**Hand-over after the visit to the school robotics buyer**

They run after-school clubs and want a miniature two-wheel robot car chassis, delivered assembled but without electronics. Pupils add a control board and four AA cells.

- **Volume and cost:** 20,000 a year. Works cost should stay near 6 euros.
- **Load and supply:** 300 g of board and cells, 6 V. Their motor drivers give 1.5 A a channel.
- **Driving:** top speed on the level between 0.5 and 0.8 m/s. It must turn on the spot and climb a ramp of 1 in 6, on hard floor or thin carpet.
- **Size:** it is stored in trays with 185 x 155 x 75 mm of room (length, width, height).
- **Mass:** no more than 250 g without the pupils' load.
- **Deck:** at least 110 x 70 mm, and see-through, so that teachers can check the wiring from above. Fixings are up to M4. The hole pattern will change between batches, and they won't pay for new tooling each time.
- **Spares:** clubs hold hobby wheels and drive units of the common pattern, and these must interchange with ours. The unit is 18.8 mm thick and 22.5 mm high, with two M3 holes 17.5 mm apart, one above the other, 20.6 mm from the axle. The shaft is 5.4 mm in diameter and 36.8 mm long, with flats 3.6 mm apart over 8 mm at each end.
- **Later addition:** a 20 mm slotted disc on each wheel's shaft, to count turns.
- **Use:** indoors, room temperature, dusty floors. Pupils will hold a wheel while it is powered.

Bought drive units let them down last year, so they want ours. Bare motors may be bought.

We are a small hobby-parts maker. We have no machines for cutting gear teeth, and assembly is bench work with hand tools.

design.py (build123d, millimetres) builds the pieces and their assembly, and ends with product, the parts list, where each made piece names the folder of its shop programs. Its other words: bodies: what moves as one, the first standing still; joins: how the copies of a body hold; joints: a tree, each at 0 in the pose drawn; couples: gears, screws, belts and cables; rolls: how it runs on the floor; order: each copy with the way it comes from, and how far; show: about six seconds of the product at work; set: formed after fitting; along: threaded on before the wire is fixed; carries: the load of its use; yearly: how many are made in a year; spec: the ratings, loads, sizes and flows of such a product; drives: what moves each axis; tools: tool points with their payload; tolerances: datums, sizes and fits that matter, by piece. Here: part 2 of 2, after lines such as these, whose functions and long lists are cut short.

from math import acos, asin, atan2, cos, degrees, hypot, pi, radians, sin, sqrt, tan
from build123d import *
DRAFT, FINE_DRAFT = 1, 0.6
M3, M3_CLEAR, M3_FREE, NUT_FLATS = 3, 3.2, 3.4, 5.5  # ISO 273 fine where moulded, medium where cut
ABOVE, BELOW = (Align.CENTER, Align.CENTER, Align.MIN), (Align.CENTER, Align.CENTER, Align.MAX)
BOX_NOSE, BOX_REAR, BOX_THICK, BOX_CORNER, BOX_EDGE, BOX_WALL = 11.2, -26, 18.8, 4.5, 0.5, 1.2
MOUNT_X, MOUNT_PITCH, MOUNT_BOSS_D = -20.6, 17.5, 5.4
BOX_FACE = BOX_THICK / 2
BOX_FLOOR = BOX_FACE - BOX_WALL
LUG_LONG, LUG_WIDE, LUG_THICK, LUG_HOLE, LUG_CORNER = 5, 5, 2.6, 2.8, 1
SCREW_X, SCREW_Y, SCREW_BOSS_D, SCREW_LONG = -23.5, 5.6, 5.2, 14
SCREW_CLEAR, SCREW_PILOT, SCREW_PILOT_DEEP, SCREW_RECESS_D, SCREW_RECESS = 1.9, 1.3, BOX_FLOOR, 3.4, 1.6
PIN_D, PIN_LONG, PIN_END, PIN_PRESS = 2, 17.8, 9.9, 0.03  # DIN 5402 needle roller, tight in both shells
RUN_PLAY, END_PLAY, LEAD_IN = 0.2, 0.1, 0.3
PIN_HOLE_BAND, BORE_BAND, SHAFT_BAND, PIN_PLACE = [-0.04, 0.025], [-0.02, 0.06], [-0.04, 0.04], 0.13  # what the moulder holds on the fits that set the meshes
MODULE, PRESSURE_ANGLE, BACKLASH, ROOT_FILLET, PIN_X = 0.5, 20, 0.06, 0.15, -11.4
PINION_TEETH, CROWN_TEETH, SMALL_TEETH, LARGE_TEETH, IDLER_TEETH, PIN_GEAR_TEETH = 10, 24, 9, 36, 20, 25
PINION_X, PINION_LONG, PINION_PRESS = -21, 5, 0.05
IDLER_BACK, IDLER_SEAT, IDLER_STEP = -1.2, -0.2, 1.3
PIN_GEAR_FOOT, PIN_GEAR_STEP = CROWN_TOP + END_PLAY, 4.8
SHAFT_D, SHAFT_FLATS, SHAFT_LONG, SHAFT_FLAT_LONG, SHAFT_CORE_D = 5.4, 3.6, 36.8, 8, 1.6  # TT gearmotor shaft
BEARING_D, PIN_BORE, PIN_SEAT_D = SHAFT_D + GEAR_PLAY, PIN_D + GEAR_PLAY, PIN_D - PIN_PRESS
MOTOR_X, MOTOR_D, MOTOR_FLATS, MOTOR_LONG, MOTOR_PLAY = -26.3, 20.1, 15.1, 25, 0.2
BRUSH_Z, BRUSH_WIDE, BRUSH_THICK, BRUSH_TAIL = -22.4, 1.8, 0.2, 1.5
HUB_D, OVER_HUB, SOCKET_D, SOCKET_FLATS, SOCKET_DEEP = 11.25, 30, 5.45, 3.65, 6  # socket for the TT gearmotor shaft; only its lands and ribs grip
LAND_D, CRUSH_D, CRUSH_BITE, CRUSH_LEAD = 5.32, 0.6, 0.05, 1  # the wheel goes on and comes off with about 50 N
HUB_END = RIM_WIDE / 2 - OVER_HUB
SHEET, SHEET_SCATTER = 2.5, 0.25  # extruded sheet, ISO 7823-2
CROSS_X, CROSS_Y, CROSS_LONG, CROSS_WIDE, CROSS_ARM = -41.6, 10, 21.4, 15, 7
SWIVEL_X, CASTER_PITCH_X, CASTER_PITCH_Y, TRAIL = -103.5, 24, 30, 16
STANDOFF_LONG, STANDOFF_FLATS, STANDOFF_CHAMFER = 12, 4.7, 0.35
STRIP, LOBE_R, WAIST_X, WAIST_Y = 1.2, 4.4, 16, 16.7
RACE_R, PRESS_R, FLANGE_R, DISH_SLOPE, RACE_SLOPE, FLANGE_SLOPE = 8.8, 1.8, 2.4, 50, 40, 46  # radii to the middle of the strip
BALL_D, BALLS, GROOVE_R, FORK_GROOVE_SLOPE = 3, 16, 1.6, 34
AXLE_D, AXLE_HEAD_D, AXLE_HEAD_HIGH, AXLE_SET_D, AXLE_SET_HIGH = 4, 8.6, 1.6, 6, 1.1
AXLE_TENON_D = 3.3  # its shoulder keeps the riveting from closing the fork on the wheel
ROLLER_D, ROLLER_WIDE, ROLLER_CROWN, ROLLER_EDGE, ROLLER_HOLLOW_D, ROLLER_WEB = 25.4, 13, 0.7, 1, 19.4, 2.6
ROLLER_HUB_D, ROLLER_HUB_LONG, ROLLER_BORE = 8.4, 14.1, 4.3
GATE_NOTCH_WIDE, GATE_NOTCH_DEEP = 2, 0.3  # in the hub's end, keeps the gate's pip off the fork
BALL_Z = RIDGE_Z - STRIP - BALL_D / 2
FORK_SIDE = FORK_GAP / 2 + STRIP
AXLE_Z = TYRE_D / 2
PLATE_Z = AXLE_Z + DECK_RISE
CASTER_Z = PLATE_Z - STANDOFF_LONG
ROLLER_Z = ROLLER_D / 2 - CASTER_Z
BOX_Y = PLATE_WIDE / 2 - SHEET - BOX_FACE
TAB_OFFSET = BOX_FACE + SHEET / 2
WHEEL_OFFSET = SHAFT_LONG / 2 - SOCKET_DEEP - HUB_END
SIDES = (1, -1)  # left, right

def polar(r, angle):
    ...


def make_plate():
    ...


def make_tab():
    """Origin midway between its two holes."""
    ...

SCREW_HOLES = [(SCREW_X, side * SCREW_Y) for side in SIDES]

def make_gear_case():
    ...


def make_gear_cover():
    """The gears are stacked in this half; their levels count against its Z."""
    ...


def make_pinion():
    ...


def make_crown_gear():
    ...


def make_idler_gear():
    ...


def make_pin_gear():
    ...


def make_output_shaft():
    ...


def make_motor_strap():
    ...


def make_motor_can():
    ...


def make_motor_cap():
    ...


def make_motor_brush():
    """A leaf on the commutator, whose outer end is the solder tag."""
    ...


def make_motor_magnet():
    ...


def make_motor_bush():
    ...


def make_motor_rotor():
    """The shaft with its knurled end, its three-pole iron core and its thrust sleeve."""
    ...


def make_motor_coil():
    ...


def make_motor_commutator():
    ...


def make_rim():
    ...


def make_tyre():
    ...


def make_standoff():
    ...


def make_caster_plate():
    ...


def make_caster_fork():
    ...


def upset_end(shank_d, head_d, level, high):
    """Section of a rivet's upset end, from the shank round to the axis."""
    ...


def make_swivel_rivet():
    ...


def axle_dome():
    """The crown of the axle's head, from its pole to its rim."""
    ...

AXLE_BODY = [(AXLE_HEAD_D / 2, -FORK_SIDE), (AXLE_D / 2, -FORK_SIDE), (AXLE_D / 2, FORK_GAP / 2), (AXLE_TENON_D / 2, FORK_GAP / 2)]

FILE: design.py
def make_axle_rivet():
    dome = axle_dome()
    with BuildPart() as rivet:
        with BuildSketch(Plane.XZ):
            with BuildLine():
                add(dome)
                Polyline(dome @ 1, *AXLE_BODY, *upset_end(AXLE_TENON_D, AXLE_SET_D, FORK_SIDE, AXLE_SET_HIGH), dome @ 0)
            make_face()
        revolve(axis=Axis.Z)
    return rivet.part


def make_caster_wheel():
    side, hub, web = ROLLER_WIDE / 2, ROLLER_HUB_LONG / 2, ROLLER_WEB / 2
    lean = (side - web) * tan(radians(3 * DRAFT))
    upper = [(ROLLER_D / 2 - ROLLER_CROWN, side), (ROLLER_HOLLOW_D / 2, side), (ROLLER_HOLLOW_D / 2 - lean, web), (ROLLER_HUB_D / 2 + lean, web), (ROLLER_HUB_D / 2, hub), (ROLLER_BORE / 2 + hub * tan(radians(FINE_DRAFT)), hub)]
    lower = [(r, -z) for r, z in upper[::-1]]
    with BuildPart() as wheel:
        with BuildSketch(Plane.XZ) as section:
            with BuildLine():
                Polyline(*upper, (ROLLER_BORE / 2, 0), *lower)
                ThreePointArc(lower[-1], (ROLLER_D / 2, 0), upper[0])
            make_face()
            fillet([v for v in section.vertices() if v.X > ROLLER_HOLLOW_D / 2 + 1 or 0 < round(abs(v.Y), 3) <= web], ROLLER_EDGE)
            chamfer(section.vertices().group_by(Axis.X)[1], LEAD_IN)
        revolve(axis=Axis.Z)
        with Locations((ROLLER_HUB_D / 2, 0, hub)):
            Box(ROLLER_HUB_D, GATE_NOTCH_WIDE, GATE_NOTCH_DEEP, align=BELOW, mode=Mode.SUBTRACT)
    return wheel.part


def pan_screw(d, long, head_d, head_high):
    """A cross-recessed pan head screw: origin under its head, shank down."""
    with BuildPart() as screw:
        Cylinder(head_d / 2, head_high, align=ABOVE)
        fillet(screw.edges().sort_by(Axis.Z)[-1], 0.55 * head_high)
        Cylinder(d / 2, long, align=BELOW)
        chamfer(screw.edges().sort_by(Axis.Z)[0], 0.12 * d)
        for plane in (Plane.XZ, Plane.YZ):
            with BuildSketch(plane):
                Polygon((-d / 2, head_high), (-d / 6, head_high / 3), (d / 6, head_high / 3), (d / 2, head_high), align=None)
            extrude(amount=d / 8, both=True, mode=Mode.SUBTRACT)
    return screw.part


def make_long_screw():
    return pan_screw(M3, 30, 5.6, 2.4)  # ISO 7045


def make_short_screw():
    return pan_screw(M3, 6, 5.6, 2.4)  # ISO 7045


def make_case_screw():
    return pan_screw(1.7, SCREW_LONG, 3.2, 1.4)


def make_nut():
    with BuildPart() as nut:  # ISO 4032
        with BuildSketch():
            RegularPolygon(NUT_FLATS / 2, 6, major_radius=False)
        extrude(amount=2.4)
        with BuildSketch(Plane.XZ) as turned:
            with Locations((M3 / 2, 0)):
                Rectangle(1.8, 2.4, align=(Align.MIN, Align.MIN))
            chamfer(turned.vertices().group_by(Axis.X)[-1], 0.5)
        revolve(axis=Axis.Z, mode=Mode.INTERSECT)
    return nut.part


def make_gear_pin():
    with BuildPart() as pin:  # DIN 5402
        Cylinder(PIN_D / 2, PIN_LONG, align=ABOVE)
        chamfer(pin.edges().filter_by(GeomType.CIRCLE), PIN_D / 10)
    return pin.part


def make_ball():
    with BuildPart() as ball:
        Sphere(BALL_D / 2)
    return ball.part


if __name__ == "__main__":
    plate, tab, standoff = make_plate(), make_tab(), make_standoff()
    case, cover, strap, pin = make_gear_case(), make_gear_cover(), make_motor_strap(), make_gear_pin()
    pinion, crown, idler, pin_gear, shaft = make_pinion(), make_crown_gear(), make_idler_gear(), make_pin_gear(), make_output_shaft()
    can, cap, brush, magnet, bush = make_motor_can(), make_motor_cap(), make_motor_brush(), make_motor_magnet(), make_motor_bush()
    rotor, coil, commutator = make_motor_rotor(), make_motor_coil(), make_motor_commutator()
    rim, tyre, ball = make_rim(), make_tyre(), make_ball()
    long_screw, short_screw, case_screw, nut = make_long_screw(), make_short_screw(), make_case_screw(), make_nut()

    over, half_turn = Rot(180, 0, 0), Rot(0, 0, 180)
    boxes = [Location((0, side * BOX_Y, AXLE_Z), (-90, 0, 0)) for side in SIDES]
    trains = [box * over for box in boxes]
    motors = [box * Location(Plane.YZ.offset(MOTOR_X)) for box in boxes]
    wheels = [Location((0, side * (BOX_Y + WHEEL_OFFSET), AXLE_Z), (-90 * side, 0, 0)) for side in SIDES]
    mounts = [Location((MOUNT_X, side * BOX_Y, AXLE_Z + way * MOUNT_PITCH / 2), (-90 * side, 0, 0)) for side in SIDES for way in SIDES]
    caster = Location((SWIVEL_X, 0, CASTER_Z))
    posts = [caster * Pos(x * CASTER_PITCH_X / 2, y * CASTER_PITCH_Y / 2) for x in SIDES for y in SIDES]
    caster_axle = caster * Location((-TRAIL, 0, ROLLER_Z), (-90, 0, 0))

    assembly = Compound(children=[
        Location((0, 0, PLATE_Z)) * plate,  # Plate-1
        *[Location((MOUNT_X, side * (BOX_Y + way * TAB_OFFSET) + SHEET / 2, AXLE_Z), (90, 0, 0)) * tab for side in SIDES for way in SIDES],  # Tab
        *[train * case for train in trains],  # Gear case
        *[box * cover for box in boxes],  # Gear cover
        *[train * Pos(x, y, BOX_FACE - SCREW_RECESS) * case_screw for train in trains for x, y in SCREW_HOLES],  # Case screw
        *[train * Pos(PIN_X, 0, PIN_END - PIN_LONG) * pin for train in trains],  # Gear pin
        *[box * Location(Plane.YZ.offset(PINION_X)) * pinion for box in boxes],  # Pinion
        *[train * Pos(PIN_X, 0) * half_turn * crown for train in trains],  # Crown gear
        *[train * idler for train in trains],  # Idler gear
        *[train * Pos(PIN_X, 0) * half_turn * pin_gear for train in trains],  # Pin gear
        *[train * shaft for train in trains],  # Output shaft
        *[box * strap for box in boxes],  # Motor strap
        *[motor * can for motor in motors],  # Motor can
        *[motor * cap for motor in motors],  # Motor cap
        *[motor * bush for motor in motors],  # Motor bush
        *[motor * Rot(0, 0, turn) * magnet for motor in motors for turn in (0, 180)],  # Motor magnet
        *[motor * Pos(0, 0, BRUSH_Z) * Rot(0, turn, 0) * brush for motor in motors for turn in (0, 180)],  # Motor brush
        *[motor * rotor for motor in motors],  # Motor rotor
        *[motor * Rot(0, 0, turn) * coil for motor in motors for turn in (0, 120, 240)],  # Motor coil
        *[motor * commutator for motor in motors],  # Motor commutator
        *[wheel * rim for wheel in wheels],  # Rim
        *[wheel * tyre for wheel in wheels],  # Tyre
        *[mount * Pos(0, 0, BOX_FACE + SHEET) * long_screw for mount in mounts],  # Long screw
        *[mount * over * Pos(0, 0, BOX_FACE + SHEET) * nut for mount in mounts],  # Nut
        *[post * standoff for post in posts],  # Standoff
        *[post * Pos(0, 0, STANDOFF_LONG + SHEET) * short_screw for post in posts],  # Short screw
        *[post * over * Pos(0, 0, STRIP) * short_screw for post in posts],  # Short screw
        caster * make_caster_plate(),  # Caster plate-1
        caster * make_swivel_rivet(),  # Swivel rivet-1
        *[caster * Pos(*polar(RACE_R, 360 * k / BALLS), BALL_Z) * ball for k in range(BALLS)],  # Ball
        caster * make_caster_fork(),  # Caster fork-1
        caster_axle * make_axle_rivet(),  # Axle rivet-1
        caster_axle * make_caster_wheel(),  # Caster wheel-1
    ])


def copies(name, first, last):
    return [f"{name}-{k}" for k in range(first, last + 1)]


MOTOR = "brushed DC motor, size 130, 3 to 6 V, 9600 rpm, 1.2 A stalled, knurled shaft end"
RATIO = CROWN_TEETH / PINION_TEETH * (LARGE_TEETH / SMALL_TEETH) ** 2 * PIN_GEAR_TEETH / IDLER_TEETH
MOTOR_STALL, STAGE_EFFICIENCY = 0.0054, 0.9  # N m at 6 V and 1.2 A
STALL = round(MOTOR_STALL * RATIO * STAGE_EFFICIENCY**4, 2)
YELLOW, WHITE = "#f0d818 plastic", "#f2f2ee plastic"
UNITS = ((1, "left", 1), (2, "right", -1))  # number of the copies, name, side
X, Y, Z = [1, 0, 0], [0, 1, 0], [0, 0, 1]
JOURNAL_Z = BOX_FACE - BOX_WALL / 2


def motor_parts(n):
    """The fixed and the turning parts of one bought motor."""
    fixed = [f"Motor can-{n}", f"Motor cap-{n}", f"Motor bush-{n}", *copies("Motor magnet", 2 * n - 1, 2 * n), *copies("Motor brush", 2 * n - 1, 2 * n)]
    return fixed, [f"Motor rotor-{n}", f"Motor commutator-{n}", *copies("Motor coil", 3 * n - 2, 3 * n)]


def drive_bodies(n, name):
    return {f"{name} wheel": [f"Output shaft-{n}", f"Rim-{n}", f"Tyre-{n}"], f"{name} pin gear": [f"Pin gear-{n}"], f"{name} idler": [f"Idler gear-{n}"],
            f"{name} crown": [f"Crown gear-{n}"], f"{name} rotor": [*motor_parts(n)[1], f"Pinion-{n}"]}


def drive_joints(name, side):
    axes = (("wheel", 0, Y), ("pin gear", PIN_X, Y), ("idler", 0, Y), ("crown", PIN_X, Y), ("rotor", MOTOR_X, X))
    return [{"name": f"{name} {part}", "type": "hinge", "on": "frame", "moves": f"{name} {part}", "at": [x, side * BOX_Y, AXLE_Z], "axis": axis} for part, x, axis in axes]


def drive_couples(n, name):
    stages = (("pin gear", "wheel", -LARGE_TEETH / SMALL_TEETH, "Pin gear", "Output shaft"), ("idler", "pin gear", -PIN_GEAR_TEETH / IDLER_TEETH, "Idler gear", "Pin gear"),
              ("crown", "idler", -LARGE_TEETH / SMALL_TEETH, "Crown gear", "Idler gear"), ("rotor", "crown", CROWN_TEETH / PINION_TEETH, "Pinion", "Crown gear"))
    return [{"follows": f"{name} {fast}", "drive": f"{name} {slow}", "ratio": ratio, "between": [f"{a}-{n}", f"{b}-{n}"]} for fast, slow, ratio, a, b in stages]


def fit(x, level, d, band):
    """A round feature along Z, and the band that its diameter is held to."""
    return {"at": [x, 0, level], "d": d, "size": band}


def shell_fits(seat_level):
    """The pin's seat is placed from the seam, the output bearing and the lug's hole."""
    return {"datums": [[BOX_NOSE - BOX_WALL / 2, 0, 0], [BEARING_D / 2, 0, JOURNAL_Z], [BOX_NOSE + LUG_LONG / 2, LUG_HOLE / 2, LUG_THICK / 4]],
            "features": [fit(0, JOURNAL_Z, BEARING_D, BORE_BAND), {**fit(PIN_X, seat_level, PIN_SEAT_D, PIN_HOLE_BAND), "position": PIN_PLACE}]}


def put(names, way, travel):
    return {"put": [names] if isinstance(names, str) else names, "from": way, "travel": travel}


def drive_steps(n, name, side):
    """Builds one gearmotor in its cover and mounts it. The lower screw carries the outer tab, and pilots the gearmotor in from the side, into the
    hanging inner tab. Once that screw has its nut, the upper nut is held against tab and plate, which keeps it from turning, and its screw is driven."""
    outward, inward, open_side = [0, side, 0], [0, -side, 0], [0, -1, 0]
    outer_tab, inner_tab = copies("Tab", 2 * n - 1, 2 * n)
    (upper_screw, lower_screw), (upper_nut, lower_nut) = copies("Long screw", 2 * n - 1, 2 * n), copies("Nut", 2 * n - 1, 2 * n)
    fixed, turning = motor_parts(n)
    return [
        {"group": f"{name} motor", "steps": [{"put": fixed + turning}, put(f"Pinion-{n}", X, 10)]},
        {"group": f"{name} gearmotor", "steps": [
            {"put": [f"Gear cover-{n}"]}, put(f"Gear pin-{n}", open_side, 20), put(f"Crown gear-{n}", open_side, 20), put(f"@{name} motor", open_side, 25),
            put(f"Idler gear-{n}", open_side, 20), put(f"Pin gear-{n}", open_side, 15), put(f"Output shaft-{n}", open_side, 35), put(f"Gear case-{n}", open_side, 25),
            put(copies("Case screw", 2 * n - 1, 2 * n), open_side, 20), put(f"Motor strap-{n}", [-1, 0, 0], 30), put(outer_tab, outward, 10), put(lower_screw, outward, 35)]},
        put(inner_tab, Z, 35), put(f"@{name} gearmotor", outward, 40), put(lower_nut, inward, 8), put(upper_nut, inward, 8), put(upper_screw, outward, 35)]


product = {
    "name": "Miniature two-wheel acrylic robot chassis",
    "yearly": 20000,
    "pieces": {
        "Plate": {"folder": "plate", "material": "acrylic", "finish": "clear"},
        "Tab": {"folder": "tab", "material": "acrylic", "finish": "clear"},
        "Gear case": {"folder": "gear_case", "material": "ABS", "finish": YELLOW},
        "Gear cover": {"folder": "gear_cover", "material": "ABS", "finish": YELLOW},
        "Pinion": {"folder": "pinion", "material": "acetal (POM)", "finish": WHITE},
        "Crown gear": {"folder": "crown_gear", "material": "acetal (POM)", "finish": WHITE},
        "Idler gear": {"folder": "idler_gear", "material": "PA6", "finish": WHITE},
        "Pin gear": {"folder": "pin_gear", "material": "acetal (POM)", "finish": WHITE},
        "Output shaft": {"folder": "output_shaft", "material": "acetal (POM)", "finish": WHITE},
        "Motor strap": {"folder": "motor_strap", "material": "TPU", "hardness": "90 Shore A", "finish": "clear"},
        "Rim": {"folder": "rim", "material": "ABS", "finish": "#f8cc08 plastic"},
        "Tyre": {"folder": "tyre", "material": "rubber NR", "finish": "black rubber"},
        "Caster plate": {"folder": "caster_plate", "material": "steel DC01", "finish": "zinc steel"},
        "Caster fork": {"folder": "caster_fork", "material": "steel DC01", "finish": "zinc steel"},
        "Swivel rivet": {"folder": "swivel_rivet", "material": "cold-heading steel C10C", "finish": "zinc steel", "set": True},
        "Axle rivet": {"folder": "axle_rivet", "material": "cold-heading steel C10C", "finish": "zinc steel", "set": True},
        "Caster wheel": {"folder": "caster_wheel", "material": "PP", "finish": "#e6e6ea plastic"},
        "Motor can": {"bought": MOTOR, "material": "steel DC01", "finish": "zinc steel", "grams": 6.6},
        "Motor cap": {"bought": MOTOR, "material": "PA6", "finish": "#e8e4d4 plastic", "grams": 1},
        "Motor bush": {"bought": MOTOR, "material": "phosphor bronze", "finish": "brass", "grams": 0.2},
        "Motor magnet": {"bought": MOTOR, "material": "ferrite", "finish": "dark grey paint", "grams": 1.9},
        "Motor brush": {"bought": MOTOR, "material": "phosphor bronze", "finish": "copper", "grams": 0.05},
        "Motor rotor": {"bought": MOTOR, "material": "steel", "finish": "steel", "grams": 4.4},
        "Motor coil": {"bought": MOTOR, "material": "copper", "finish": "copper", "grams": 0.5},
        "Motor commutator": {"bought": MOTOR, "material": "copper", "finish": "copper", "grams": 0.2},
        "Gear pin": {"bought": "needle roller 2 x 17.8, DIN 5402, hardened and ground", "material": "bearing steel 100Cr6", "finish": "steel", "grams": 0.44},
        "Standoff": {"bought": "brass hexagon spacer M3 x 12, 4.7 across flats, tapped through", "material": "brass C360", "finish": "brass", "grams": 1.4,
                     "threads": [{"male": False, "d": M3, "pitch": 0.5, "from": [0, 0, 0], "to": [0, 0, STANDOFF_LONG]}]},
        "Case screw": {"bought": "TAPPING 1.7x14"},
        # The M3 screws are steel with yellow-passivated zinc, which only looks like brass
        "Long screw": {"bought": "ISO7045 M3x30", "finish": "brass"},
        "Short screw": {"bought": "ISO7045 M3x6", "finish": "brass"},
        "Nut": {"bought": "ISO4032 M3"},
        "Ball": {"bought": "BALL 3"},
    },
    # The balls go round at half the fork's speed, not with it; they and the gears run in grease that is not drawn
    "bodies": {"frame": ["Plate-1"], **drive_bodies(1, "left"), **drive_bodies(2, "right"),
               "caster fork": ["Caster fork-1", "Axle rivet-1", *copies("Ball", 1, BALLS)], "caster wheel": ["Caster wheel-1"]},
    # Neither "snap" has a barb that clicks: the tyre is stretched over the rim's lips, the strap over two hooks
    "joins": [*[join for n, _, _ in UNITS for join in ([f"Pinion-{n}", f"Motor rotor-{n}", "press"], [f"Rim-{n}", f"Output shaft-{n}", "press"], [f"Tyre-{n}", f"Rim-{n}", "snap"],
                                                       [f"Motor strap-{n}", f"Gear case-{n}", "snap"], [f"Motor strap-{n}", f"Gear cover-{n}", "snap"],
                                                       [f"Gear pin-{n}", f"Gear cover-{n}", "press"], [f"Gear pin-{n}", f"Gear case-{n}", "press"])],
              ["Swivel rivet-1", "Caster plate-1", "stake"], ["Axle rivet-1", "Caster fork-1", "stake"]],
    "joints": [*[joint for _, name, side in UNITS for joint in drive_joints(name, side)],
               {"name": "swivel", "type": "hinge", "on": "frame", "moves": "caster fork", "at": [SWIVEL_X, 0, CASTER_Z + BALL_Z], "axis": Z},
               {"name": "caster wheel", "type": "hinge", "on": "caster fork", "moves": "caster wheel", "at": [SWIVEL_X - TRAIL, 0, ROLLER_D / 2], "axis": Y}],
    "couples": [couple for n, name, _ in UNITS for couple in drive_couples(n, name)],
    # The kit is sold without cells, board or leads. Each motor takes 3 to 6 V at its two solder tags (0.16 A running free,
    # 1.2 A stalled) from one channel of the buyer's bridge driver; there is no brake, encoder, sensor or stop button.
    # Rated is the short-duty working point (0.64 A, 108 rpm), peak is a blocked wheel, and the speed is that of free running, all at 6 V.
    "drives": [{"joint": f"{name} wheel", "by": [f"Motor can-{n}", f"Motor rotor-{n}"], "rated": 0.078, "peak": STALL, "speed": 1200} for n, name, _ in UNITS],
    "rolls": {"along": X, "wheels": [["left wheel", "Tyre-1"], ["right wheel", "Tyre-2"], ["caster wheel", "Caster wheel-1"]]},
    # There is no tool: the point is where the buyer's board and four AA cells lie on the plate
    "tools": [{"on": "Plate-1", "at": [CROSS_X, 0, PLATE_Z + SHEET], "payload_kg": 0.3}],
    "carries": [{"on": ["Plate-1"], "newtons": 3}],
    "tolerances": {
        "Gear case": shell_fits(JOURNAL_Z),
        "Gear cover": shell_fits(BOX_FLOOR - PIN_D),
        "Crown gear": {"features": [fit(0, 0, PIN_BORE, PIN_HOLE_BAND)]},
        "Pin gear": {"features": [fit(0, PIN_GEAR_STEP, PIN_BORE, PIN_HOLE_BAND)]},
        "Idler gear": {"features": [fit(0, IDLER_STEP, BEARING_D, BORE_BAND)]},
        "Output shaft": {"features": [fit(0, level, SHAFT_D, SHAFT_BAND) for level in (IDLER_STEP, JOURNAL_Z)]},
        "Rim": {"features": [fit(0, HUB_END + SOCKET_DEEP / 2, LAND_D, SHAFT_BAND)]},
    },
    "order": [
        {"put": ["Plate-1"]},
        *[step for unit in UNITS for step in drive_steps(*unit)],
        {"group": "caster", "steps": [
            {"put": ["Caster fork-1"]}, put(copies("Ball", 1, BALLS), Z, 10), put("Caster plate-1", Z, 10), put("Swivel rivet-1", [0, 0, -1], 25),
            put("Caster wheel-1", [0, 0, -1], 25), put("Axle rivet-1", [0, -1, 0], 25),
            put(copies("Standoff", 1, 4), Z, 10), put(copies("Short screw", 5, 8), [0, 0, -1], 10)]},
        put("@caster", [0, 0, -1], 20), put(copies("Short screw", 1, 4), Z, 10),
        *[step for n, name, side in UNITS for step in (
            {"group": f"{name} wheel", "steps": [{"put": [f"Rim-{n}"]}, put(f"Tyre-{n}", [0, side, 0], 30)]}, put(f"@{name} wheel", [0, side, 0], 15))],
    ],
    "show": [{"move": {"roll": 220}, "seconds": 1.8}, {"move": {"roll": 170, "swivel": 180}, "seconds": 0.9}, {"move": {"roll": -100}, "seconds": 1.8},
             {"move": {"roll": -50, "swivel": 360}, "seconds": 0.9}, {"move": {"roll": 0}, "seconds": 0.6}],
    "spec": {"grams": 200, "volts": 6, "size": [None, 139, 66],
             "loads": [{"joint": f"{name} wheel", "newton_metres": STALL} for _, name, _ in UNITS]},
}
